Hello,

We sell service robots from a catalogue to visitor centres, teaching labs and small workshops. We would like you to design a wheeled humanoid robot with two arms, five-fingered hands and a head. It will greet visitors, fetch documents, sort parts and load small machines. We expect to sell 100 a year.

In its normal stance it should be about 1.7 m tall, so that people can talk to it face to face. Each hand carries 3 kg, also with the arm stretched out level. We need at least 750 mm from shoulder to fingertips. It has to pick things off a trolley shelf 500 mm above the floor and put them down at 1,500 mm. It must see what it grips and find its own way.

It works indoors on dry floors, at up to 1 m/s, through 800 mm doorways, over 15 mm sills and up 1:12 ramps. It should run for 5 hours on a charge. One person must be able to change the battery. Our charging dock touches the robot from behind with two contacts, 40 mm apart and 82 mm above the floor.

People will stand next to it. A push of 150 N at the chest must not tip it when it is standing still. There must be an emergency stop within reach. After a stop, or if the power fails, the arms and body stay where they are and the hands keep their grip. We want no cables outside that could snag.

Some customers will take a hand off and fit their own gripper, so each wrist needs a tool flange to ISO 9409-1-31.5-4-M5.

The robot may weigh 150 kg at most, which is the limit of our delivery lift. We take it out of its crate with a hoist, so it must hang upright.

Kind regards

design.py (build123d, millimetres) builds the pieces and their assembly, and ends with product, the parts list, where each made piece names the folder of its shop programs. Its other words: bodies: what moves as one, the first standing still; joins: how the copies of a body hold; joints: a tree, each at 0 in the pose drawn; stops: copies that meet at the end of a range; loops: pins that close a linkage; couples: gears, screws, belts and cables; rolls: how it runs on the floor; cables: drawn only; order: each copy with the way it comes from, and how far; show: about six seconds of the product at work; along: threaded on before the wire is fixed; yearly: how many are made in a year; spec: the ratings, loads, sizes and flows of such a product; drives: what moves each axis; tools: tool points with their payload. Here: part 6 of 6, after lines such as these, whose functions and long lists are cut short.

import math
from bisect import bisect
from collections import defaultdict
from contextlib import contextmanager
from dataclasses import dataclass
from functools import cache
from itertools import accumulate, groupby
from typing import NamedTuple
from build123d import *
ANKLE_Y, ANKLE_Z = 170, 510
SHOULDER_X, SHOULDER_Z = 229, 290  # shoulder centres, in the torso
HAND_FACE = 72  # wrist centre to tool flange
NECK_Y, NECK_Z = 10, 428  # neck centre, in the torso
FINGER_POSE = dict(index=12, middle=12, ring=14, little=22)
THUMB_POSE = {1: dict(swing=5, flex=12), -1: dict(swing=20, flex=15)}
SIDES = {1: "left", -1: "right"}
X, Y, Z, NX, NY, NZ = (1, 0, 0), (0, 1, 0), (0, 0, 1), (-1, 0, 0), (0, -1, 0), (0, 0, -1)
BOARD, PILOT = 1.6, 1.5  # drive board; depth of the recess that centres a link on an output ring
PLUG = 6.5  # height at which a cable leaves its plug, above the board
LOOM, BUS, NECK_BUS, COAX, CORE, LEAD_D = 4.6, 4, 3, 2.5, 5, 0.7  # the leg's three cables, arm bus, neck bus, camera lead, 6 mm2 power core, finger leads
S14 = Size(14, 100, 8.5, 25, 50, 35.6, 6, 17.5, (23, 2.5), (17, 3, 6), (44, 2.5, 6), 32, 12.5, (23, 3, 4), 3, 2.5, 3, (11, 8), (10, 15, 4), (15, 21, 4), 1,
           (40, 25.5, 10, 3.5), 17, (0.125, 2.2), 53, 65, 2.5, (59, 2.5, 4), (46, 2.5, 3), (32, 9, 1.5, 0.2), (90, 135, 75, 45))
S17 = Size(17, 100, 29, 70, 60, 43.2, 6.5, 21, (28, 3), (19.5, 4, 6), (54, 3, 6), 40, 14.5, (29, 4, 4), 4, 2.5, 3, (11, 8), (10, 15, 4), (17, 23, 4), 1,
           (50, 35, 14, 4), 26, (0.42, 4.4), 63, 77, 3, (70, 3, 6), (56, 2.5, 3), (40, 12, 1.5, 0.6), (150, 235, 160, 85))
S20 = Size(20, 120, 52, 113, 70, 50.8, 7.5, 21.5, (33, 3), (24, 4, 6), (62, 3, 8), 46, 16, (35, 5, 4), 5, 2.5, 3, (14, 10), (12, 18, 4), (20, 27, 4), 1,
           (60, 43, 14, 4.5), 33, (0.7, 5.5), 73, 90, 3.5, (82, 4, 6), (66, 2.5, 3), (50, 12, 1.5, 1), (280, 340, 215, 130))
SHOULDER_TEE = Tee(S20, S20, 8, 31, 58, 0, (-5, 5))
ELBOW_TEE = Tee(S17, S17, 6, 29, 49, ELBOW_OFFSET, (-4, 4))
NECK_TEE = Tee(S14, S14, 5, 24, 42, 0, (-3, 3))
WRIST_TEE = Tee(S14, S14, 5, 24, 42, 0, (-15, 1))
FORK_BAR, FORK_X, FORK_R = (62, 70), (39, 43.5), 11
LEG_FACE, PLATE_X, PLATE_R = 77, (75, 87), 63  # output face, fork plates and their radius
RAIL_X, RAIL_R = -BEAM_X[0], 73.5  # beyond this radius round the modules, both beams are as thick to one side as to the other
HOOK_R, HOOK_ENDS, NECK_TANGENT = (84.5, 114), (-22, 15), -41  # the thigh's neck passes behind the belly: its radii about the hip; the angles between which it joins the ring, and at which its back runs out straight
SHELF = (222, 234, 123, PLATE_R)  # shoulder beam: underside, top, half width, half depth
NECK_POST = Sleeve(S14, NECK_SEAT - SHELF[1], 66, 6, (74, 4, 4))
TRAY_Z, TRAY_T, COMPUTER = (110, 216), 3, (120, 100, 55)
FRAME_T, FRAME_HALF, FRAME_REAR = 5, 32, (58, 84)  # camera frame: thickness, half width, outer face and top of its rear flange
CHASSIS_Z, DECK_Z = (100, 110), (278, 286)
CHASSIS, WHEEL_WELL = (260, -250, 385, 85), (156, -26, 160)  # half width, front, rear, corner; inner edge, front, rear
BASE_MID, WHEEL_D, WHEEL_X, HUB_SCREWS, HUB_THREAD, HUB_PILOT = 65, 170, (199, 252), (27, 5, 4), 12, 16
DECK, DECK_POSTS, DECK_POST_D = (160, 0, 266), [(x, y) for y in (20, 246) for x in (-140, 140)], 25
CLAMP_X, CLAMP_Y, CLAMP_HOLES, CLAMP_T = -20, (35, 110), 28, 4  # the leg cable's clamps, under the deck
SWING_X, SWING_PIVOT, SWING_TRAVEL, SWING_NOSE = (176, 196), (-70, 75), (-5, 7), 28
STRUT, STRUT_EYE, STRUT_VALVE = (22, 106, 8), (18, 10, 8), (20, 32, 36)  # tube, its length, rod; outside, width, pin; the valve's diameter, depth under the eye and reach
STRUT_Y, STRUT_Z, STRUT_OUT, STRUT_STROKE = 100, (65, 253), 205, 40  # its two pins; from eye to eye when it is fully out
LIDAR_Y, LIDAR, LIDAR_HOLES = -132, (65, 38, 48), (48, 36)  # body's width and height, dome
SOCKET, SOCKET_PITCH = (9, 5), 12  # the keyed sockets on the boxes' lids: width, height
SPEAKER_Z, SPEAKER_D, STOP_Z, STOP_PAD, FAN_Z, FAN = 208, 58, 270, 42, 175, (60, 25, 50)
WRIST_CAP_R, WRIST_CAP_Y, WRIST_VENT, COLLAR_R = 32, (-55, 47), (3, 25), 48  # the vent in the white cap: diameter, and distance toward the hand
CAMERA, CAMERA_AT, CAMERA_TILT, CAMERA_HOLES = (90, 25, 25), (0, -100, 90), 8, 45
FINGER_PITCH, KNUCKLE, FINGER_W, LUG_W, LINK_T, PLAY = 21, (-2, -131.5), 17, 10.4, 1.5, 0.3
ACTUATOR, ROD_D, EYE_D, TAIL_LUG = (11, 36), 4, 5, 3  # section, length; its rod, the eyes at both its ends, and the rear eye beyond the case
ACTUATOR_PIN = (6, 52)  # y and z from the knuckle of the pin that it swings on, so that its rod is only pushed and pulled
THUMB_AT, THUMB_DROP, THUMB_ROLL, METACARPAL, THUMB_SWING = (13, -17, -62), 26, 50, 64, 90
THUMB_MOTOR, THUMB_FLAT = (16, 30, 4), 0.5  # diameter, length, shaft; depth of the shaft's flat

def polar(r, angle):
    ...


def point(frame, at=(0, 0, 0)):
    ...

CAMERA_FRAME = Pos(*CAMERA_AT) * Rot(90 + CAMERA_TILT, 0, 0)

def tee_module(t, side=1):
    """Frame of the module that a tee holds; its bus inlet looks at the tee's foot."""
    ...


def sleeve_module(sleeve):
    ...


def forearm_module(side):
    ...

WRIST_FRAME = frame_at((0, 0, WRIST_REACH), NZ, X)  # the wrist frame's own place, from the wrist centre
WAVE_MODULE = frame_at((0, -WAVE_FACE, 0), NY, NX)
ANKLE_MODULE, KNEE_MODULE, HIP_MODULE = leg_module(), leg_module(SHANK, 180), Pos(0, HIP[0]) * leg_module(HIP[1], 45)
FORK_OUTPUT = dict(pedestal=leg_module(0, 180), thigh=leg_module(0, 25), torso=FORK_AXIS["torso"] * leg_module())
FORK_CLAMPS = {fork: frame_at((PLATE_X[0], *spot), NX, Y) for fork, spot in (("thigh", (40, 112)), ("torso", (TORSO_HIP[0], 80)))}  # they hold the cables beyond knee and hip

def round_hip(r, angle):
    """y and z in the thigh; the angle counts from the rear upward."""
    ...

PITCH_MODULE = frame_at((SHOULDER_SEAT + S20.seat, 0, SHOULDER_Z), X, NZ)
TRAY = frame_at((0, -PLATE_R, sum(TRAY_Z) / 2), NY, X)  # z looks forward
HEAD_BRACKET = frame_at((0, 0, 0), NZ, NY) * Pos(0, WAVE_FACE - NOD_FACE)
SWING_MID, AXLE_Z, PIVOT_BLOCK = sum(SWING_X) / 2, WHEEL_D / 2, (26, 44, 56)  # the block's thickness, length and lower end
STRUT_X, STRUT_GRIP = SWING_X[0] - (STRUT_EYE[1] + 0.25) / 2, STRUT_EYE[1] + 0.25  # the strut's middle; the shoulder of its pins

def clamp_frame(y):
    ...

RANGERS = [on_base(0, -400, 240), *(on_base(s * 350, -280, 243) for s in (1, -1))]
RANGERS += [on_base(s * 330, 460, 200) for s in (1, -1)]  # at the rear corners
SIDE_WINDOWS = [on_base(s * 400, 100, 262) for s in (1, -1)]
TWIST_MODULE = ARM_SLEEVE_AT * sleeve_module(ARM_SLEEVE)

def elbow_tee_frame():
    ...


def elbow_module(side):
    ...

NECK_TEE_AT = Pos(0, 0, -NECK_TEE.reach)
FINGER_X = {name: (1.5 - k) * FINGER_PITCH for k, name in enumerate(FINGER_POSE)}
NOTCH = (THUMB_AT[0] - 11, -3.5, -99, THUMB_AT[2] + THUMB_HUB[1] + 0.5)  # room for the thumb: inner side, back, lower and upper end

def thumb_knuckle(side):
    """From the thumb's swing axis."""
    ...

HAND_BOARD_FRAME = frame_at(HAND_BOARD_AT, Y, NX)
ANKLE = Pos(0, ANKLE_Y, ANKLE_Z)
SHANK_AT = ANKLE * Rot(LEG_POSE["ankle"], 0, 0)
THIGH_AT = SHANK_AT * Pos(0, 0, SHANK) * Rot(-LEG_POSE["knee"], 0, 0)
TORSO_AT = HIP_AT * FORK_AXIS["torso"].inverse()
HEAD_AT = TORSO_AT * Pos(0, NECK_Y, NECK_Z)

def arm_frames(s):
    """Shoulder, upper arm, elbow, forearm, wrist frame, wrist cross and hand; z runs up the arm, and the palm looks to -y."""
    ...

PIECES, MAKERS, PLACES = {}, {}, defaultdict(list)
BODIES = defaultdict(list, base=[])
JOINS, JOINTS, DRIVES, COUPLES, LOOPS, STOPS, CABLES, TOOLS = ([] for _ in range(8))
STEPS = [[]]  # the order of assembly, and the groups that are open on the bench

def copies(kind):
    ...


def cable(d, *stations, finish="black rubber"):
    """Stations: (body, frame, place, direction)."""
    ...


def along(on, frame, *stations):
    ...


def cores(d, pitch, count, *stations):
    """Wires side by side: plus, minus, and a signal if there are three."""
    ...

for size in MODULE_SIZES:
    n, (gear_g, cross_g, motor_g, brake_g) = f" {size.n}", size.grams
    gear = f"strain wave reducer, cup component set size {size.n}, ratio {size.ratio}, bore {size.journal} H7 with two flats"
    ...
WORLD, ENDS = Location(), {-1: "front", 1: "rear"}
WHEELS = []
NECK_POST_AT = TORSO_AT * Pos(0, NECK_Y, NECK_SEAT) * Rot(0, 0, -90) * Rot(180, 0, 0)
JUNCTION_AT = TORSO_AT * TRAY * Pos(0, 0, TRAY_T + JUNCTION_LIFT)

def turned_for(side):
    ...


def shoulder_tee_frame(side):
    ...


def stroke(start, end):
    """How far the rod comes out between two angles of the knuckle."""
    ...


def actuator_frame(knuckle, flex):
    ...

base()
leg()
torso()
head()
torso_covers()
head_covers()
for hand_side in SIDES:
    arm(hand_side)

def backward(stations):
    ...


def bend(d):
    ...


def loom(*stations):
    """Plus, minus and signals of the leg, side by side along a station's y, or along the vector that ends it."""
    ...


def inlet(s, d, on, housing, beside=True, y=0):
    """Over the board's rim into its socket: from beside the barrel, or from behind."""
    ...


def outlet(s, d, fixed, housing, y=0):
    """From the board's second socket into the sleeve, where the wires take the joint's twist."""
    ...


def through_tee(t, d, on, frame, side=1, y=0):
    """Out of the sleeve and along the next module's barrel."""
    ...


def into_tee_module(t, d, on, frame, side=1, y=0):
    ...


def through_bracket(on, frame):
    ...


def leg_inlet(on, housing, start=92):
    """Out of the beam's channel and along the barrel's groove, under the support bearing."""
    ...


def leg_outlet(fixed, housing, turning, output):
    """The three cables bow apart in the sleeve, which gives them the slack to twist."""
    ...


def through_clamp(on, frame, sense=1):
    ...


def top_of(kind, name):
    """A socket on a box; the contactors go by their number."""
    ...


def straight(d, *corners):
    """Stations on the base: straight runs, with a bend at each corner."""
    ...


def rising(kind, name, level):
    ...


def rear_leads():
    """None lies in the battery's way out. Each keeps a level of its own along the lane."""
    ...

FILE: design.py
def base_cables():
    red, black, grey, block, fuses, safety, computer, drive = "red plastic", "black plastic", "black rubber", "Terminal block", "Branch fuses", "Safety controller", "Navigation computer", "Wheel drive"
    rear_leads()
    for d, finish, level, a, b in (
            (CORE, red, 194, (0, "out"), (1, "in")), (CORE, red, 194, (1, "out"), (block, "plus")),
            (CORE, red, 210, (block, "drive plus"), (drive, "plus")), (CORE, black, 218, (block, "drive minus"), (drive, "minus")),
            (3.5, red, 158, ("Fuse", "charge"), ("Charge relay", "fuse")), (2.5, black, 168, (block, "converter"), ("Converter", "minus")), (2.5, red, 196, ("Precharge unit", "out"), (block, "precharge")),
            (2.5, red, 210, ("Logic relay", "out"), (fuses, "logic")), (2.5, red, 171, ("Logic relay", "brakes"), ("Brake relay", "in")), (2.5, red, 171, ("Brake relay", "out"), (fuses, "brakes")),
            (5, grey, 204, ("Converter", "out"), (fuses, "24 V")), (3, grey, 194, ("Converter", "shutdown"), (computer, "shutdown")), (5, grey, 198, (fuses, "computer"), (computer, "24 V")),
            (4, grey, 192, (fuses, "safety"), (safety, "24 V")), (5, grey, 220, (fuses, "block"), (block, "rails")), (4, grey, 207, (fuses, "wheels"), (drive, "supply")),
            (4, grey, 192, (safety, "wheels"), (drive, "safety")), (6, grey, 227, (drive, "resistor"), ("Braking resistor", "in")), (3, grey, 182, (computer, "drive"), (drive, "bus")),
            (3, grey, 208, (computer, "leg"), (block, "computer")), (3, grey, 213, (safety, "first"), (0, "coil")), (3, grey, 225, (safety, "second"), (1, "coil")),
            (3, grey, 187, (safety, "precharge"), ("Precharge unit", "coil")), (3, grey, 209, (safety, "logic"), ("Logic relay", "coil")), (3, grey, 195, (safety, "brakes"), ("Brake relay", "coil")),
            (4, grey, 214, (safety, "leg"), (block, "safety"))):
        cable(d, *straight(d, *rising(*a, level), *rising(*b, level)[::-1]), finish=finish)
    for s, side in SIDES.items():
        well, front, r, level = s * (WHEEL_WELL[0] + 10), WHEEL_WELL[1] + 14, bend(7), 200
        cable(7, *straight(7, *rising(drive, side, level), (well, front - 50, level), (well, front, level - 20), (well, front, CHASSIS_Z[1])),
              *along(f"{side} swing arm", WORLD, ((s * (WHEEL_WELL[0] + 2), 24, AXLE_Z - 20), (-0.25 * s, 1, -0.1)), ((s * (SWING_X[0] - r), BASE_MID - 0.8 * r, AXLE_Z - 0.6 * r), (0, 0.8, 0.6)),
                     ((s * SWING_X[0], BASE_MID, AXLE_Z), (s, 0, 0)), ((s * (SWING_X[1] + 14), BASE_MID, AXLE_Z), (s, 0, 0))))
        level = STRUT_Z[1] - STRUT_VALVE[1]
        cable(3, *straight(3, *rising(drive, f"{side} lock", level), (s * STRUT_X, front - 50, level), (s * STRUT_X, front, level)), (f"{side} strut", WORLD, (s * STRUT_X, STRUT_Y - STRUT_VALVE[2], level), Y))
    cable(4, *along("base", WORLD, (top_of(computer, "lidar"), Z), ((-10, -190, 262), Z), ((0, LIDAR_Y - LIDAR[0] / 2, DECK_Z[1] + 2.5), (0, 1, 0.2))))
    for k, frame in enumerate(RANGERS + SIDE_WINDOWS):
        (x, aft, _), level = point(frame), 240 + 3 * k
        detour = [(math.copysign(210, x), y, level) for y in (-40, DECK[2]) if aft > y]  # outside the struts
        cable(2.5, *straight(2.5, *rising(computer, k, level), *detour, point(frame, (0, 0, -40)), point(frame, (0, 0, -16))))


def leg_cables():
    ankle, knee, hip, block = SHANK_AT * ANKLE_MODULE, SHANK_AT * KNEE_MODULE, THIGH_AT * HIP_MODULE, top_of("Terminal block", "leg minus")
    rise = [("base", WORLD, block, Z, (SOCKET_PITCH / LOOM, 0, 0)), ("base", WORLD, (-195, -140, 245), (0.6, 0.4, 0.7), (0.7, -0.7, 0)), ("base", WORLD, (-70, -50, 268), (1, 1, 0), (0.7, -0.7, 0))]
    rise += [station for y in CLAMP_Y for station in through_clamp("base", clamp_frame(y), -1)]
    rise += [("base", WORLD, (CLAMP_X, ANKLE_Y - 35, DECK_Z[0] - LOOM / 2), Y, X), ("base", WORLD, (0, ANKLE_Y - 5, 305), Z, (0.7, -0.7, 0))]
    rise += along("base", ANKLE, ((42, 0, -120), Z), ((60, 0, -86), (0.85, 0, 0.5)))
    loom(*rise, *backward(leg_outlet("shank", ankle, "base", ANKLE * FORK_OUTPUT["pedestal"])))
    loom(*backward(leg_inlet("shank", ankle)), *leg_inlet("shank", knee))
    face, middle = RAIL_X + LOOM / 2 + 0.4, sum(HOOK_R) / 2
    hook = [("thigh", THIGH_AT, (face, *round_hip(middle, a)), (0, *polar(1, a + 90)), (0, *polar(1, a))) for a in (-38, -15, 12)]
    loom(*leg_outlet("shank", knee, "thigh", THIGH_AT * FORK_OUTPUT["thigh"]), ("thigh", THIGH_AT * FORK_OUTPUT["thigh"], (88, 0, -4.6), X), *through_clamp("thigh", THIGH_AT * FORK_CLAMPS["thigh"], -1),
         *along("thigh", THIGH_AT, ((70, 41, 165), Z), ((54, 37, 181), (-1, -0.2, 0)), ((42, 35, 181), NX)), ("thigh", THIGH_AT, (face, 38, 196), (0, 0.55, 0.83), (0, 0.83, -0.55)),
         *hook, ("thigh", THIGH_AT, (4, *round_hip(middle - 4, 42)), NX, (0, *polar(1, 100))), *leg_inlet("thigh", hip, 80))
    loom(*leg_outlet("thigh", hip, "torso", TORSO_AT * FORK_OUTPUT["torso"]), *through_clamp("torso", TORSO_AT * FORK_CLAMPS["torso"], -1),
         ("torso", TORSO_AT, (56, -28, 104), (-1, -0.6, 0), (-0.5, 0.87, 0)), ("torso", TORSO_AT, (22, -62, 104), (-0.3, -1, 0), X), ("torso", TORSO_AT, (8, -80, 122), Z, X),
         ("torso", JUNCTION_AT, (4, -19, BOARD + PLUG), Y, X))


def torso_cables():
    def start(x, y, way=Y):
        return [("torso", JUNCTION_AT, (x, y, BOARD + PLUG), way)]

    gap, yaw, tee = (TRAY_Z[1] + SHELF[0]) / 2, NECK_POST_AT * sleeve_module(NECK_POST), HEAD_AT * NECK_TEE_AT
    nod, pair, r, behind = tee * tee_module(NECK_TEE), 1.75, bend(NECK_BUS), -S14.board_end - PLUG - 5
    cable(NECK_BUS, *start(0, 20), *along("torso", TORSO_AT, ((0, -76, gap - 12), Z), ((0, -64, gap), Y), ((0, -22, gap), Y), ((0, -10, gap + 12), Z)), *inlet(S14, NECK_BUS, "torso", yaw, False))
    cable(NECK_BUS, *outlet(S14, NECK_BUS, "torso", yaw, -pair), *into_tee_module(NECK_TEE, NECK_BUS, "neck", tee, y=-pair))
    # The camera's coaxial lead passes both neck sleeves. Its straight MMCX plugs are 4 across, and go through the 8 bores beside the 3 of the neck's bus
    cable(COAX, *along("torso", TORSO_AT, ((12, -PLATE_R + COMPUTER[2], 205), Y), ((6, NECK_Y - 2, 228), Z)), *along("torso", yaw, ((0, pair, behind - 10), Z), ((0, pair, -S14.board_at + 10), Z)),
          *through_tee(NECK_TEE, NECK_BUS, "neck", tee, y=pair), *along("neck", nod, ((S14.inlet_r + r, pair, behind + r), NZ), ((S14.inlet_r, pair, behind), NX), ((r, pair, behind), NX), ((0, pair, behind + r), Z)),
          *through_bracket("head", HEAD_AT * HEAD_BRACKET), *along("head", HEAD_AT, ((0, 0, 62), Z), ((20, -30, 96), (0.6, -1, 0))), ("head", HEAD_AT * CAMERA_FRAME, (FRAME_HALF + 5, 0, -CAMERA[2]), Z), finish="blue plastic")
    cable(4, ("torso", JUNCTION_AT, (-12, 0, 0), NZ), ("torso", TORSO_AT * TRAY, (-12, 0, 0), NZ))
    cores(1.2, (1.25, 0, 0), 2, *start(-13, 20), *along("torso", TORSO_AT, ((-13, -84, SPEAKER_Z - 6), (0, -0.7, 0.7)), ((-10, -95, SPEAKER_Z), NY)))
    cores(1.2, (1.25, 0, 0), 2, *start(13, 20), *along("torso", TORSO_AT, ((17, -76, gap - 12), Z), ((19, -64, gap), Y), ((19, -8, gap), Y), ((19, 50, 214), Y), ((19, 80, FAN_Z + FAN[0] / 2), NZ)))
    cable(3, *start(-33, 5), *along("torso", TORSO_AT, ((-42, -76, gap - 12), Z), ((-48, -64, gap), Y), ((-55, 5, gap), Y), ((-55, 20, gap + 15), Z), ((-35, 68, STOP_Z), X), ((-10, 70, STOP_Z), X)))
    for s in SIDES:
        x = s * (SHOULDER_X - SHOULDER_TEE.reach - S20.board_end - PLUG)
        cable(BUS, *start(s * 26, 20), *along("torso", TORSO_AT, ((s * 40, -78, 226), (s * 0.3, 0, 1)), ((s * 58, -58, 246), (s * 0.3, 1, 0)), ((x, -14, 246), Y), ((x, 0, SHOULDER_Z - S20.inlet_r), Z)))


def arm_cables(s):
    side, (_, upper, elbow, forearm, frame, cross, tool) = SIDES[s], arm_frames(s)
    top, high, mid, low, own, middle, held = (f"{side} {link}" for link in ("shoulder", "upper arm", "elbow link", "forearm", "wrist", "cross", "hand"))
    tee, twist, fork = shoulder_tee_frame(s), upper * TWIST_MODULE, frame * WRIST_FRAME
    cable(BUS, *outlet(S20, BUS, "torso", turned_for(s) * PITCH_MODULE), *into_tee_module(SHOULDER_TEE, BUS, top, tee))
    cable(BUS, *outlet(S20, BUS, top, tee * tee_module(SHOULDER_TEE)),
          *along(high, upper, ((0, -50.5, 0), NY), ((0, -63, -12.5), NZ), ((0, -63, -30), NZ), ((0, -50, -43), Y), ((0, -36, -43), Y), ((0, -23, -56), NZ), ((0, -23, -70), NZ)), *inlet(S17, BUS, high, twist, False))
    cable(BUS, *outlet(S17, BUS, high, twist), *into_tee_module(ELBOW_TEE, BUS, mid, elbow * elbow_tee_frame(), s))
    cable(BUS, *outlet(S17, BUS, mid, elbow * elbow_module(s)),
          *along(low, forearm, ((s * 44, 0, 0), (s, 0, 0)), ((s * 56.5, 0, -12.5), NZ), ((s * 56, 0, -30), NZ), ((s * 43, 1, -43.5), (-s, 0.2, -0.1))), inlet(S14, BUS, low, forearm * forearm_module(s))[-1])
    cable(BUS, *outlet(S14, BUS, low, forearm * forearm_module(s)), *into_tee_module(WRIST_TEE, BUS, own, fork))
    # Beside the fork it crosses the flex axis itself, so that its way is as long at every angle; the bow before that takes the bending
    x = -FORK_X[1] - BUS
    cable(BUS, (own, fork * tee_module(WRIST_TEE), (-S14.outlet_r, 0, -S14.board_end - PLUG), NX), *along(own, frame, ((x, -7, 66), (0, -0.55, -1)), ((x, -20, 32), (0, -0.1, -1))),
          *along(middle, cross, ((x, 0, 0), (0, 1, -0.7)), ((x + 3, 18, -4.5), (0.35, 1, 0.1)), ((-WRIST_CAP_R, 37, 0), (1, 1, 0))), inlet(S14, BUS, middle, cross * WAVE_MODULE)[-1])
    palm = tool * Pos(0, 0, -HAND_FACE)
    board = palm * HAND_BOARD_FRAME
    cable(BUS, *outlet(S14, BUS, middle, cross * WAVE_MODULE), *through_bracket(held, tool), (held, palm, (0, 0, -12), NZ), (held, board, (0, 9, BOARD + PLUG), NY))
    cable(1.5, *along(held, palm, ((-10, 6, -27), Z), ((-3.3, 0, -12), Z), ((-3.3, 0, 2), Z), ((-5, 0, 12), (-0.3, 0, 1))))  # to the force sensor
    lead = (0, ACTUATOR[0] / 2 - 1.2, -TAIL_LUG)
    for finger, flex in FINGER_POSE.items():
        x, y = s * FINGER_X[finger], KNUCKLE[0] + ACTUATOR_PIN[0] + lead[1]
        cores(LEAD_D, (LEAD_D, 0, 0), 3, *along(held, palm, ((x / 2.2, y - 2, -62), NZ), ((0.8 * x, y, -70.5), (x, 0, -3 - 80 / abs(x))), ((x, y, -77), NZ)),
              (f"{side} {finger} case", actuator_frame(palm * Pos(x, *KNUCKLE), flex), lead, NZ))
    for row in (-1, 1):  # the thumb's gear motor: two wires from its bridge, and four of its encoder
        cores(LEAD_D, (LEAD_D, 0, 0), 3, *along(held, palm, ((s * 14 + 1.2 * row, 4, -28), Z), ((s * 14 + 1.2 * row, -7, -19), NY), ((s * 14 + 1.2 * row, -13, NOTCH[3] + THUMB_MOTOR[1]), NZ)))
    thumb = actuator_frame(palm * Pos(s * THUMB_AT[0], *THUMB_AT[1:]) * Rot(0, 0, -s * THUMB_POSE[s]["swing"]) * thumb_knuckle(s), THUMB_POSE[s]["flex"])
    cores(LEAD_D, (0, 0, LEAD_D), 3, *along(held, palm, ((s * 16, 1, NOTCH[3] - 2.5), (s, 0, 0)), ((s * 28, -3, NOTCH[3] - 2.5), (s, -1, 0))),
          (f"{side} thumb case", thumb, (0, ACTUATOR[0] / 2, -TAIL_LUG - 7), NY))


base_cables()
leg_cables()
torso_cables()
for hand_side in SIDES:
    arm_cables(hand_side)

CURL = {f"{side} {finger} rod": stroke(now, 65) for side in SIDES.values() for finger, now in FINGER_POSE.items()}
CURL |= {f"{side} thumb rod": stroke(THUMB_POSE[s]["flex"], 47) for s, side in SIDES.items()}
REACH = {"ankle": 22, "knee": 50, "hip": 42, "neck nod": 18, "left pitch": 60, "right pitch": 60, "left roll": 12, "right roll": 12, "left elbow": 7, "right elbow": 6, "left forearm": -97, "right forearm": 65,
         "left flex": 18, "right flex": 18, "left wave": -23, "right wave": -10, "left thumb swing": 70, "right thumb swing": 55}
CARRY = {"ankle": -8, "knee": -6, "hip": 2, "neck nod": 0, "neck turn": 35, "left pitch": 20, "right pitch": 75, "left twist": -25, "right twist": 20, "right roll": 35, "left elbow": 52, "right elbow": 43,
         "left wave": 12, "right wave": 30, "right flex": 35}

if __name__ == "__main__":
    assembly = Compound(children=[
        *copies("Gear housing 14"),  # Gear housing 14
        *copies("Motor housing 14"),  # Motor housing 14
        *copies("Rear plate 14"),  # Rear plate 14
        *copies("Rotor shaft 14"),  # Rotor shaft 14
        *copies("Cable sleeve 14"),  # Cable sleeve 14
        *copies("Drive board 14"),  # Drive board 14
        *copies("Flexspline 14"),  # Flexspline 14
        *copies("Circular spline 14"),  # Circular spline 14
        *copies("Wave generator 14"),  # Wave generator 14
        *copies("Output ring 14"),  # Output ring 14
        *copies("Outer ring 14"),  # Outer ring 14
        *copies("Lip seal 14"),  # Lip seal 14
        *copies("O-ring size 14"),  # O-ring size 14
        *copies("Shear pin 14"),  # Shear pin 14
        *copies("Wave washer 14"),  # Wave washer 14
        *copies("Lead grommet 14"),  # Lead grommet 14
        *copies("Stator 14"),  # Stator 14
        *copies("Rotor 14"),  # Rotor 14
        *copies("Brake body 14"),  # Brake body 14
        *copies("Brake disc 14"),  # Brake disc 14
        *copies("Motor encoder ring 14"),  # Motor encoder ring 14
        *copies("Output encoder ring 14"),  # Output encoder ring 14
        *copies("Encoder reader 14"),  # Encoder reader 14
        *copies("Gear housing 17"),  # Gear housing 17
        *copies("Motor housing 17"),  # Motor housing 17
        *copies("Rear plate 17"),  # Rear plate 17
        *copies("Rotor shaft 17"),  # Rotor shaft 17
        *copies("Cable sleeve 17"),  # Cable sleeve 17
        *copies("Drive board 17"),  # Drive board 17
        *copies("Flexspline 17"),  # Flexspline 17
        *copies("Circular spline 17"),  # Circular spline 17
        *copies("Wave generator 17"),  # Wave generator 17
        *copies("Output ring 17"),  # Output ring 17
        *copies("Outer ring 17"),  # Outer ring 17
        *copies("Lip seal 17"),  # Lip seal 17
        *copies("O-ring size 17"),  # O-ring size 17
        *copies("Shear pin 17"),  # Shear pin 17
        *copies("Wave washer 17"),  # Wave washer 17
        *copies("Lead grommet 17"),  # Lead grommet 17
        *copies("Stator 17"),  # Stator 17
        *copies("Rotor 17"),  # Rotor 17
        *copies("Brake body 17"),  # Brake body 17
        *copies("Brake disc 17"),  # Brake disc 17
        *copies("Motor encoder ring 17"),  # Motor encoder ring 17
        *copies("Output encoder ring 17"),  # Output encoder ring 17
        *copies("Encoder reader 17"),  # Encoder reader 17
        *copies("Gear housing 20"),  # Gear housing 20
        *copies("Motor housing 20"),  # Motor housing 20
        *copies("Rear plate 20"),  # Rear plate 20
        *copies("Rotor shaft 20"),  # Rotor shaft 20
        *copies("Cable sleeve 20"),  # Cable sleeve 20
        *copies("Drive board 20"),  # Drive board 20
        *copies("Flexspline 20"),  # Flexspline 20
        *copies("Circular spline 20"),  # Circular spline 20
        *copies("Wave generator 20"),  # Wave generator 20
        *copies("Output ring 20"),  # Output ring 20
        *copies("Outer ring 20"),  # Outer ring 20
        *copies("Lip seal 20"),  # Lip seal 20
        *copies("O-ring size 20"),  # O-ring size 20
        *copies("Shear pin 20"),  # Shear pin 20
        *copies("Wave washer 20"),  # Wave washer 20
        *copies("Lead grommet 20"),  # Lead grommet 20
        *copies("Stator 20"),  # Stator 20
        *copies("Rotor 20"),  # Rotor 20
        *copies("Brake body 20"),  # Brake body 20
        *copies("Brake disc 20"),  # Brake disc 20
        *copies("Motor encoder ring 20"),  # Motor encoder ring 20
        *copies("Output encoder ring 20"),  # Output encoder ring 20
        *copies("Encoder reader 20"),  # Encoder reader 20
        *copies("Gear housing 40"),  # Gear housing 40
        *copies("Motor housing 40"),  # Motor housing 40
        *copies("Rear plate 40"),  # Rear plate 40
        *copies("Rotor shaft 40"),  # Rotor shaft 40
        *copies("Cable sleeve 40"),  # Cable sleeve 40
        *copies("Drive board 40"),  # Drive board 40
        *copies("Flexspline 40"),  # Flexspline 40
        *copies("Circular spline 40"),  # Circular spline 40
        *copies("Wave generator 40"),  # Wave generator 40
        *copies("Output ring 40"),  # Output ring 40
        *copies("Outer ring 40"),  # Outer ring 40
        *copies("Lip seal 40"),  # Lip seal 40
        *copies("O-ring size 40"),  # O-ring size 40
        *copies("Shear pin 40"),  # Shear pin 40
        *copies("Wave washer 40"),  # Wave washer 40
        *copies("Lead grommet 40"),  # Lead grommet 40
        *copies("Stator 40"),  # Stator 40
        *copies("Rotor 40"),  # Rotor 40
        *copies("Brake body 40"),  # Brake body 40
        *copies("Brake disc 40"),  # Brake disc 40
        *copies("Motor encoder ring 40"),  # Motor encoder ring 40
        *copies("Output encoder ring 40"),  # Output encoder ring 40
        *copies("Encoder reader 40"),  # Encoder reader 40
        *copies("Chassis plate"),  # Chassis plate
        *copies("Chassis grommet"),  # Chassis grommet
        *copies("Battery tray"),  # Battery tray
        *copies("Screw M6x12"),  # Screw M6x12
        *copies("Navigation computer"),  # Navigation computer
        *copies("Screw M4x12"),  # Screw M4x12
        *copies("Wheel drive"),  # Wheel drive
        *copies("Converter"),  # Converter
        *copies("Safety controller"),  # Safety controller
        *copies("Fuse"),  # Fuse
        *copies("Terminal block"),  # Terminal block
        *copies("Branch fuses"),  # Branch fuses
        *copies("Precharge unit"),  # Precharge unit
        *copies("Logic relay"),  # Logic relay
        *copies("Brake relay"),  # Brake relay
        *copies("Charge relay"),  # Charge relay
        *copies("Release supply"),  # Release supply
        *copies("Braking resistor"),  # Braking resistor
        *copies("Contactor"),  # Contactor
        *copies("Charging contacts"),  # Charging contacts
        *copies("Countersunk screw M5x16"),  # Countersunk screw M5x16
        *copies("Isolator"),  # Isolator
        *copies("Brake release"),  # Brake release
        *copies("Castor plate"),  # Castor plate
        *copies("Castor fork"),  # Castor fork
        *copies("Castor wheel"),  # Castor wheel
        *copies("Screw M8x12"),  # Screw M8x12
        *copies("Hub motor stator"),  # Hub motor stator
        *copies("Hub motor wheel"),  # Hub motor wheel
        *copies("Shoulder screw 12x40"),  # Shoulder screw 12x40
        *copies("Pivot block"),  # Pivot block
        *copies("Screw M8x25"),  # Screw M8x25
        *copies("Swing arm"),  # Swing arm
        *copies("Bush 12x20"),  # Bush 12x20
        *copies("Screw M5x30"),  # Screw M5x30
        *copies("Pivot cheek"),  # Pivot cheek
        *copies("Strut tube"),  # Strut tube
        *copies("Strut rod"),  # Strut rod
        *copies("Shoulder screw 8x10"),  # Shoulder screw 8x10
        *copies("Deck post"),  # Deck post
        *copies("Screw M10x25"),  # Screw M10x25
        *copies("Ankle bracket"),  # Ankle bracket
        *copies("Dowel 8x16"),  # Dowel 8x16
        *copies("Deck plate"),  # Deck plate
        *copies("Lidar"),  # Lidar
        *copies("Screw M3x12"),  # Screw M3x12
        *copies("Cable clamp"),  # Cable clamp
        *copies("Screw M4x10"),  # Screw M4x10
        *copies("Strut block"),  # Strut block
        *copies("Screw M8x20"),  # Screw M8x20
        *copies("Standoff M4x55"),  # Standoff M4x55
        *copies("Skirt front"),  # Skirt front
        *copies("Skirt block front left"),  # Skirt block front left
        *copies("Skirt block front right"),  # Skirt block front right
        *copies("Screw M5x14"),  # Screw M5x14
        *copies("Skirt rear"),  # Skirt rear
        *copies("Skirt block rear left"),  # Skirt block rear left
        *copies("Skirt block rear right"),  # Skirt block rear right
        *copies("Top cover"),  # Top cover
        *copies("Lidar plinth"),  # Lidar plinth
        *copies("Range sensor"),  # Range sensor
        *copies("Side sensor"),  # Side sensor
        *copies("Door rail"),  # Door rail
        *copies("Power button body"),  # Power button body
        *copies("Power button head"),  # Power button head
        *copies("Power button nut"),  # Power button nut
        *copies("Reset button body"),  # Reset button body
        *copies("Reset button head"),  # Reset button head
        *copies("Reset button nut"),  # Reset button nut
        *copies("Status lamp bezel"),  # Status lamp bezel
        *copies("Status lamp lens"),  # Status lamp lens
        *copies("Status lamp nut"),  # Status lamp nut
        *copies("Service socket shell"),  # Service socket shell
        *copies("Service socket insert"),  # Service socket insert
        *copies("Service socket nut"),  # Service socket nut
        *copies("Countersunk screw M4x10"),  # Countersunk screw M4x10
        *copies("Battery"),  # Battery
        *copies("Screw M6x16"),  # Screw M6x16
        *copies("Battery door"),  # Battery door
        *copies("Pedestal drive plate"),  # Pedestal drive plate
        *copies("Shank beam"),  # Shank beam
        *copies("Bearing 6808 inner ring"),  # Bearing 6808 inner ring
        *copies("Bearing 6808 outer ring"),  # Bearing 6808 outer ring
        *copies("Standoff M4x20"),  # Standoff M4x20
        *copies("Screw M6x70"),  # Screw M6x70
        *copies("Bearing 6706 inner ring"),  # Bearing 6706 inner ring
        *copies("Bearing 6706 outer ring"),  # Bearing 6706 outer ring
        *copies("Screw M6x30"),  # Screw M6x30
        *copies("Shank cover rear"),  # Shank cover rear
        *copies("Shank cover front"),  # Shank cover front
        *copies("Tapping screw 2.9x13"),  # Tapping screw 2.9x13
        *copies("Screw M6x20"),  # Screw M6x20
        *copies("Bearing K10008 inner ring"),  # Bearing K10008 inner ring
        *copies("Bearing K10008 outer ring"),  # Bearing K10008 outer ring
        *copies("Pedestal idle plate"),  # Pedestal idle plate
        *copies("Support ring"),  # Support ring
        *copies("Screw M4x16"),  # Screw M4x16
        *copies("Pedestal cover rear"),  # Pedestal cover rear
        *copies("Pedestal cover front"),  # Pedestal cover front
        *copies("Thigh beam"),  # Thigh beam
        *copies("Pelvis cover"),  # Pelvis cover
        *copies("Screw M3x10"),  # Screw M3x10
        *copies("Thigh drive block"),  # Thigh drive block
        *copies("Thigh idle block"),  # Thigh idle block
        *copies("Thigh drive plate"),  # Thigh drive plate
        *copies("Screw M4x14"),  # Screw M4x14
        *copies("Screw M8x70"),  # Screw M8x70
        *copies("Thigh idle plate"),  # Thigh idle plate
        *copies("Thigh cover rear"),  # Thigh cover rear
        *copies("Thigh cover front"),  # Thigh cover front
        *copies("Torso drive plate"),  # Torso drive plate
        *copies("Torso idle plate"),  # Torso idle plate
        *copies("Dowel 5x12"),  # Dowel 5x12
        *copies("Shoulder beam"),  # Shoulder beam
        *copies("Neck post"),  # Neck post
        *copies("Bearing 6702 inner ring"),  # Bearing 6702 inner ring
        *copies("Bearing 6702 outer ring"),  # Bearing 6702 outer ring
        *copies("Standoff M2.5x13.5"),  # Standoff M2.5x13.5
        *copies("Dowel 3x6"),  # Dowel 3x6
        *copies("Screw M3x8"),  # Screw M3x8
        *copies("Screw M2.5x35"),  # Screw M2.5x35
        *copies("Bearing 6700 inner ring"),  # Bearing 6700 inner ring
        *copies("Bearing 6700 outer ring"),  # Bearing 6700 outer ring
        *copies("Screw M2.5x6"),  # Screw M2.5x6
        *copies("Screw M2.5x10"),  # Screw M2.5x10
        *copies("Screw M4x20"),  # Screw M4x20
        *copies("Shoulder plate"),  # Shoulder plate
        *copies("Bearing 6704 inner ring"),  # Bearing 6704 inner ring
        *copies("Bearing 6704 outer ring"),  # Bearing 6704 outer ring
        *copies("Standoff M2.5x15"),  # Standoff M2.5x15
        *copies("Dowel 5x10"),  # Dowel 5x10
        *copies("Screw M3x45"),  # Screw M3x45
        *copies("Bearing 6701 inner ring"),  # Bearing 6701 inner ring
        *copies("Bearing 6701 outer ring"),  # Bearing 6701 outer ring
        *copies("Screw M5x25"),  # Screw M5x25
        *copies("Screw M6x25"),  # Screw M6x25
        *copies("Computer tray"),  # Computer tray
        *copies("Motion computer"),  # Motion computer
        *copies("Screw M4x8"),  # Screw M4x8
        *copies("Standoff M3x6"),  # Standoff M3x6
        *copies("Junction board"),  # Junction board
        *copies("Screw M3x5"),  # Screw M3x5
        *copies("Neck tee"),  # Neck tee
        *copies("Tool bracket"),  # Tool bracket
        *copies("Camera frame"),  # Camera frame
        *copies("Camera grommet"),  # Camera grommet
        *copies("Camera body"),  # Camera body
        *copies("Camera face"),  # Camera face
        *copies("Neck collar"),  # Neck collar
        *copies("Screw M2.5x8"),  # Screw M2.5x8
        *copies("Torso shell front"),  # Torso shell front
        *copies("Chest frame"),  # Chest frame
        *copies("Speaker"),  # Speaker
        *copies("Torso shell rear"),  # Torso shell rear
        *copies("Back frame"),  # Back frame
        *copies("Fan"),  # Fan
        *copies("Tapping screw 2.9x32"),  # Tapping screw 2.9x32
        *copies("Stop button body"),  # Stop button body
        *copies("Stop button head"),  # Stop button head
        *copies("Stop button nut"),  # Stop button nut
        *copies("Stop button contacts"),  # Stop button contacts
        *copies("Armhole panel"),  # Armhole panel
        *copies("Lifting cap"),  # Lifting cap
        *copies("Head shell left"),  # Head shell left
        *copies("Head shell right"),  # Head shell right
        *copies("Visor"),  # Visor
        *copies("Shoulder tee"),  # Shoulder tee
        *copies("Screw M5x16"),  # Screw M5x16
        *copies("Shoulder drum"),  # Shoulder drum
        *copies("Arm sleeve"),  # Arm sleeve
        *copies("Upper arm cover"),  # Upper arm cover
        *copies("Bearing 6703 inner ring"),  # Bearing 6703 inner ring
        *copies("Bearing 6703 outer ring"),  # Bearing 6703 outer ring
        *copies("Dowel 4x8"),  # Dowel 4x8
        *copies("Screw M3x40"),  # Screw M3x40
        *copies("Elbow tee"),  # Elbow tee
        *copies("Elbow shroud left"),  # Elbow shroud left
        *copies("Elbow cap left"),  # Elbow cap left
        *copies("Elbow yoke left"),  # Elbow yoke left
        *copies("Standoff M2.5x12"),  # Standoff M2.5x12
        *copies("Wrist frame"),  # Wrist frame
        *copies("Bush 6x4"),  # Bush 6x4
        *copies("Screw M2.5x20"),  # Screw M2.5x20
        *copies("Crank"),  # Crank
        *copies("Wrist cross"),  # Wrist cross
        *copies("Screw M2.5x14"),  # Screw M2.5x14
        *copies("Wrist rear cap"),  # Wrist rear cap
        *copies("Force sensor"),  # Force sensor
        *copies("Hand adapter"),  # Hand adapter
        *copies("Adapter grommet"),  # Adapter grommet
        *copies("Screw M5x12"),  # Screw M5x12
        *copies("Wrist front cap"),  # Wrist front cap
        *copies("Palm left"),  # Palm left
        *copies("Hand board"),  # Hand board
        *copies("Tapping screw 2.9x9.5"),  # Tapping screw 2.9x9.5
        *copies("Distal phalanx"),  # Distal phalanx
        *copies("Finger link"),  # Finger link
        *copies("Knurled pin 2x10"),  # Knurled pin 2x10
        *copies("Fingertip"),  # Fingertip
        *copies("Proximal phalanx"),  # Proximal phalanx
        *copies("Knurled pin 2x16"),  # Knurled pin 2x16
        *copies("Finger pad"),  # Finger pad
        *copies("Actuator case"),  # Actuator case
        *copies("Actuator rod"),  # Actuator rod
        *copies("Knurled pin 2x80"),  # Knurled pin 2x80
        *copies("Hand back"),  # Hand back
        *copies("Thumb motor"),  # Thumb motor
        *copies("Thumb motor shaft"),  # Thumb motor shaft
        *copies("Metacarpal left"),  # Metacarpal left
        *copies("Bush 3x5"),  # Bush 3x5
        *copies("Thumb insert"),  # Thumb insert
        *copies("Thumb phalanx"),  # Thumb phalanx
        *copies("Thumb lug left"),  # Thumb lug left
        *copies("Knurled pin 3x10"),  # Knurled pin 3x10
        *copies("Palm pad left"),  # Palm pad left
        *copies("Trunnion pin"),  # Trunnion pin
        *copies("Wrist rod"),  # Wrist rod
        *copies("Bush 5x3"),  # Bush 5x3
        *copies("Shoulder screw 5x3"),  # Shoulder screw 5x3
        *copies("Elbow cover left rear"),  # Elbow cover left rear
        *copies("Elbow cover left front"),  # Elbow cover left front
        *copies("Forearm cover rear"),  # Forearm cover rear
        *copies("Forearm cover front"),  # Forearm cover front
        *copies("Shoulder yoke"),  # Shoulder yoke
        *copies("Shoulder cap left rear"),  # Shoulder cap left rear
        *copies("Shoulder cap left front"),  # Shoulder cap left front
        *copies("Elbow shroud right"),  # Elbow shroud right
        *copies("Elbow cap right"),  # Elbow cap right
        *copies("Elbow yoke right"),  # Elbow yoke right
        *copies("Palm right"),  # Palm right
        *copies("Metacarpal right"),  # Metacarpal right
        *copies("Thumb lug right"),  # Thumb lug right
        *copies("Palm pad right"),  # Palm pad right
        *copies("Elbow cover right rear"),  # Elbow cover right rear
        *copies("Elbow cover right front"),  # Elbow cover right front
        *copies("Shoulder cap right rear"),  # Shoulder cap right rear
        *copies("Shoulder cap right front"),  # Shoulder cap right front
    ])

product = {
    "name": "Wheeled two-armed humanoid robot", "yearly": 100,
    # The controller keeps the links apart and the centre of mass over the wheels: the leg stretched out level would tip the robot. The safety controller
    # checks that by itself, from both encoders of each leg and shoulder joint and from its tilt sensor, with the rated load taken to be in both hands.
    # It starts at 0.8 m/s2 at most, and keeps to 0.3 m/s astern, over a sill, and with a load held out.
    "pieces": PIECES, "bodies": BODIES, "joins": JOINS, "joints": JOINTS, "drives": DRIVES, "couples": COUPLES, "loops": LOOPS, "stops": STOPS, "tools": TOOLS,
    # Rails. Each fuse lies ahead of the wire that it guards; power wires are single cores, insulated for 150 C or more.
    #   48 V pack, 30 Ah: 50 A fuse in the pack > 6 mm2 > isolator > five-way fuse holder. All returns meet at the terminal block, and go to the pack on 6 mm2.
    #   48 V charge, 15 A: fuse holder (20 A) > 2.5 mm2 > charge relay > contacts. They are dead until the relay senses the dock, and whenever the isolator is off.
    #   48 V drives: fuse holder (40 A) > 6 mm2 > two contactors in series > terminal block. This rail feeds the motors' bridges and, once the brake rail is live, the hands.
    #     > 30 A fuse > 6 mm2 > wheel drive (both hub motors, braking resistor)
    #     > 25 A fuse > 4 mm2, the leg's red and black cables > ankle, knee and hip boards (1.5 mm2 to each motor: 11 A, 27 A for seconds) > junction board
    #     > 8 A fuse for each arm > 0.75 mm2, from board to board; 3 A fuse for the neck > 0.34 mm2.
    #   Precharge, 2.2 A: fuse holder (5 A) > 1 mm2 > precharge unit (22 ohm) > 1 mm2 > 5 A fuse > terminal block. Only capacitors (2.6 mF) and voltage dividers (4 mA) hang on the
    #     drives' rail then: it reaches 90 % of the pack's voltage, at which the contactors close, in 0.13 s, and 99.8 % in the end.
    #   48 V logic, 0.5 A: fuse holder (5 A) > 1 mm2 > logic relay > 1 A fuse > the leg's grey cable and each limb's bus > the 12 V converter of each drive board (controller, encoders,
    #     CAN, gate drivers); the same fuse feeds the wheel drive's logic. It stays on in a stop.
    #   48 V brakes, 2.8 A: logic relay > brake relay (two force-guided contacts in series) > 3 A fuse > 0.34 mm2 in the leg's grey cable > the leg's brakes, and the junction board
    #     > 1.25 A fuse for each arm > its brakes; > 2 A fuse > wheel drive > both wheel brakes and both strut locks. No coil has a way to the drives' rail.
    #   24 V, 10 A: fuse holder (7.5 A) > 1 mm2 > converter > branch fuses: 5 A > 0.75 mm2 > navigation computer (lidar, eight range sensors); 3 A > 0.5 mm2 > safety controller (coils of
    #     contactors and relays, status lamp, charger of the standby supply); 3 A > 0.34 mm2 in the leg's grey cable, on two contacts and 1.4 mm tracks > junction board > motion computer
    #     (speaker), and over 0.5 A fuses the fan and the stop button. It stays on in a stop.
    #   Standby, 72 W: release supply, from 24 V or its own battery > diodes > safety controller (4 W), logic rail (21 W) and, only while the button beside the key is held, brake rail (35 W
    #     for an arm's seven brakes). The key tells the safety controller which limb, leg joint or the wheels; that frees their brakes alone, over the safe CAN or the wheel drive's safety lead.
    #     The drives' rail stays dead, and each board shorts its motor, so that the joint sinks slowly.
    #   12 V camera, 0.25 A: motion computer > a coaxial GMSL2 lead of its own, through both neck sleeves.
    #   12 V hands, 2 A each: converter on the hand board, which the brake rail enables > five linear servo actuators (three wires each), the force sensor, and the H-bridge of the thumb's
    #     gear motor (two wires, and four for its encoder). The fingers' screws lock themselves, and keep their grip in a stop.
    # Each drive board runs its own motor (three wires) and brake (two), reads both encoder rings through the reader on its underside, and talks on the CAN pair of the bus cable.
    # The stop button's two contacts go through junction board and leg cable to the safety controller. That opens both contactors and the brake relay, reads their feedback contacts, and
    # takes the wheel drive's torque off; every brake and strut lock then closes by its spring, whatever the motors feed back. Only the reset button starts again.
    # It stops likewise if the twist between a joint's two encoders shows more torque than the pose asks, as when something is caught.
    # The power button switches the converter on, and has both computers shut down before it goes off. The service socket is the navigation computer's Ethernet.
    "cables": CABLES,
    "rolls": {"along": NY, "wheels": WHEELS},
    "order": STEPS[0],
    "show": [{"move": {"roll": 300, "neck turn": -30}, "seconds": 1.2}, {"move": {**REACH, "neck turn": 0}, "seconds": 1.8}, {"move": CURL, "seconds": 0.7},
             {"move": CARRY, "seconds": 1.8}, {"move": dict.fromkeys([*REACH, *CARRY, *CURL, "roll"], 0), "seconds": 1.8}],
    "spec": {"grams": 120000, "size": [None, None, 1700], "volts": 48, "watts": 250, "run_hours": 5},
}
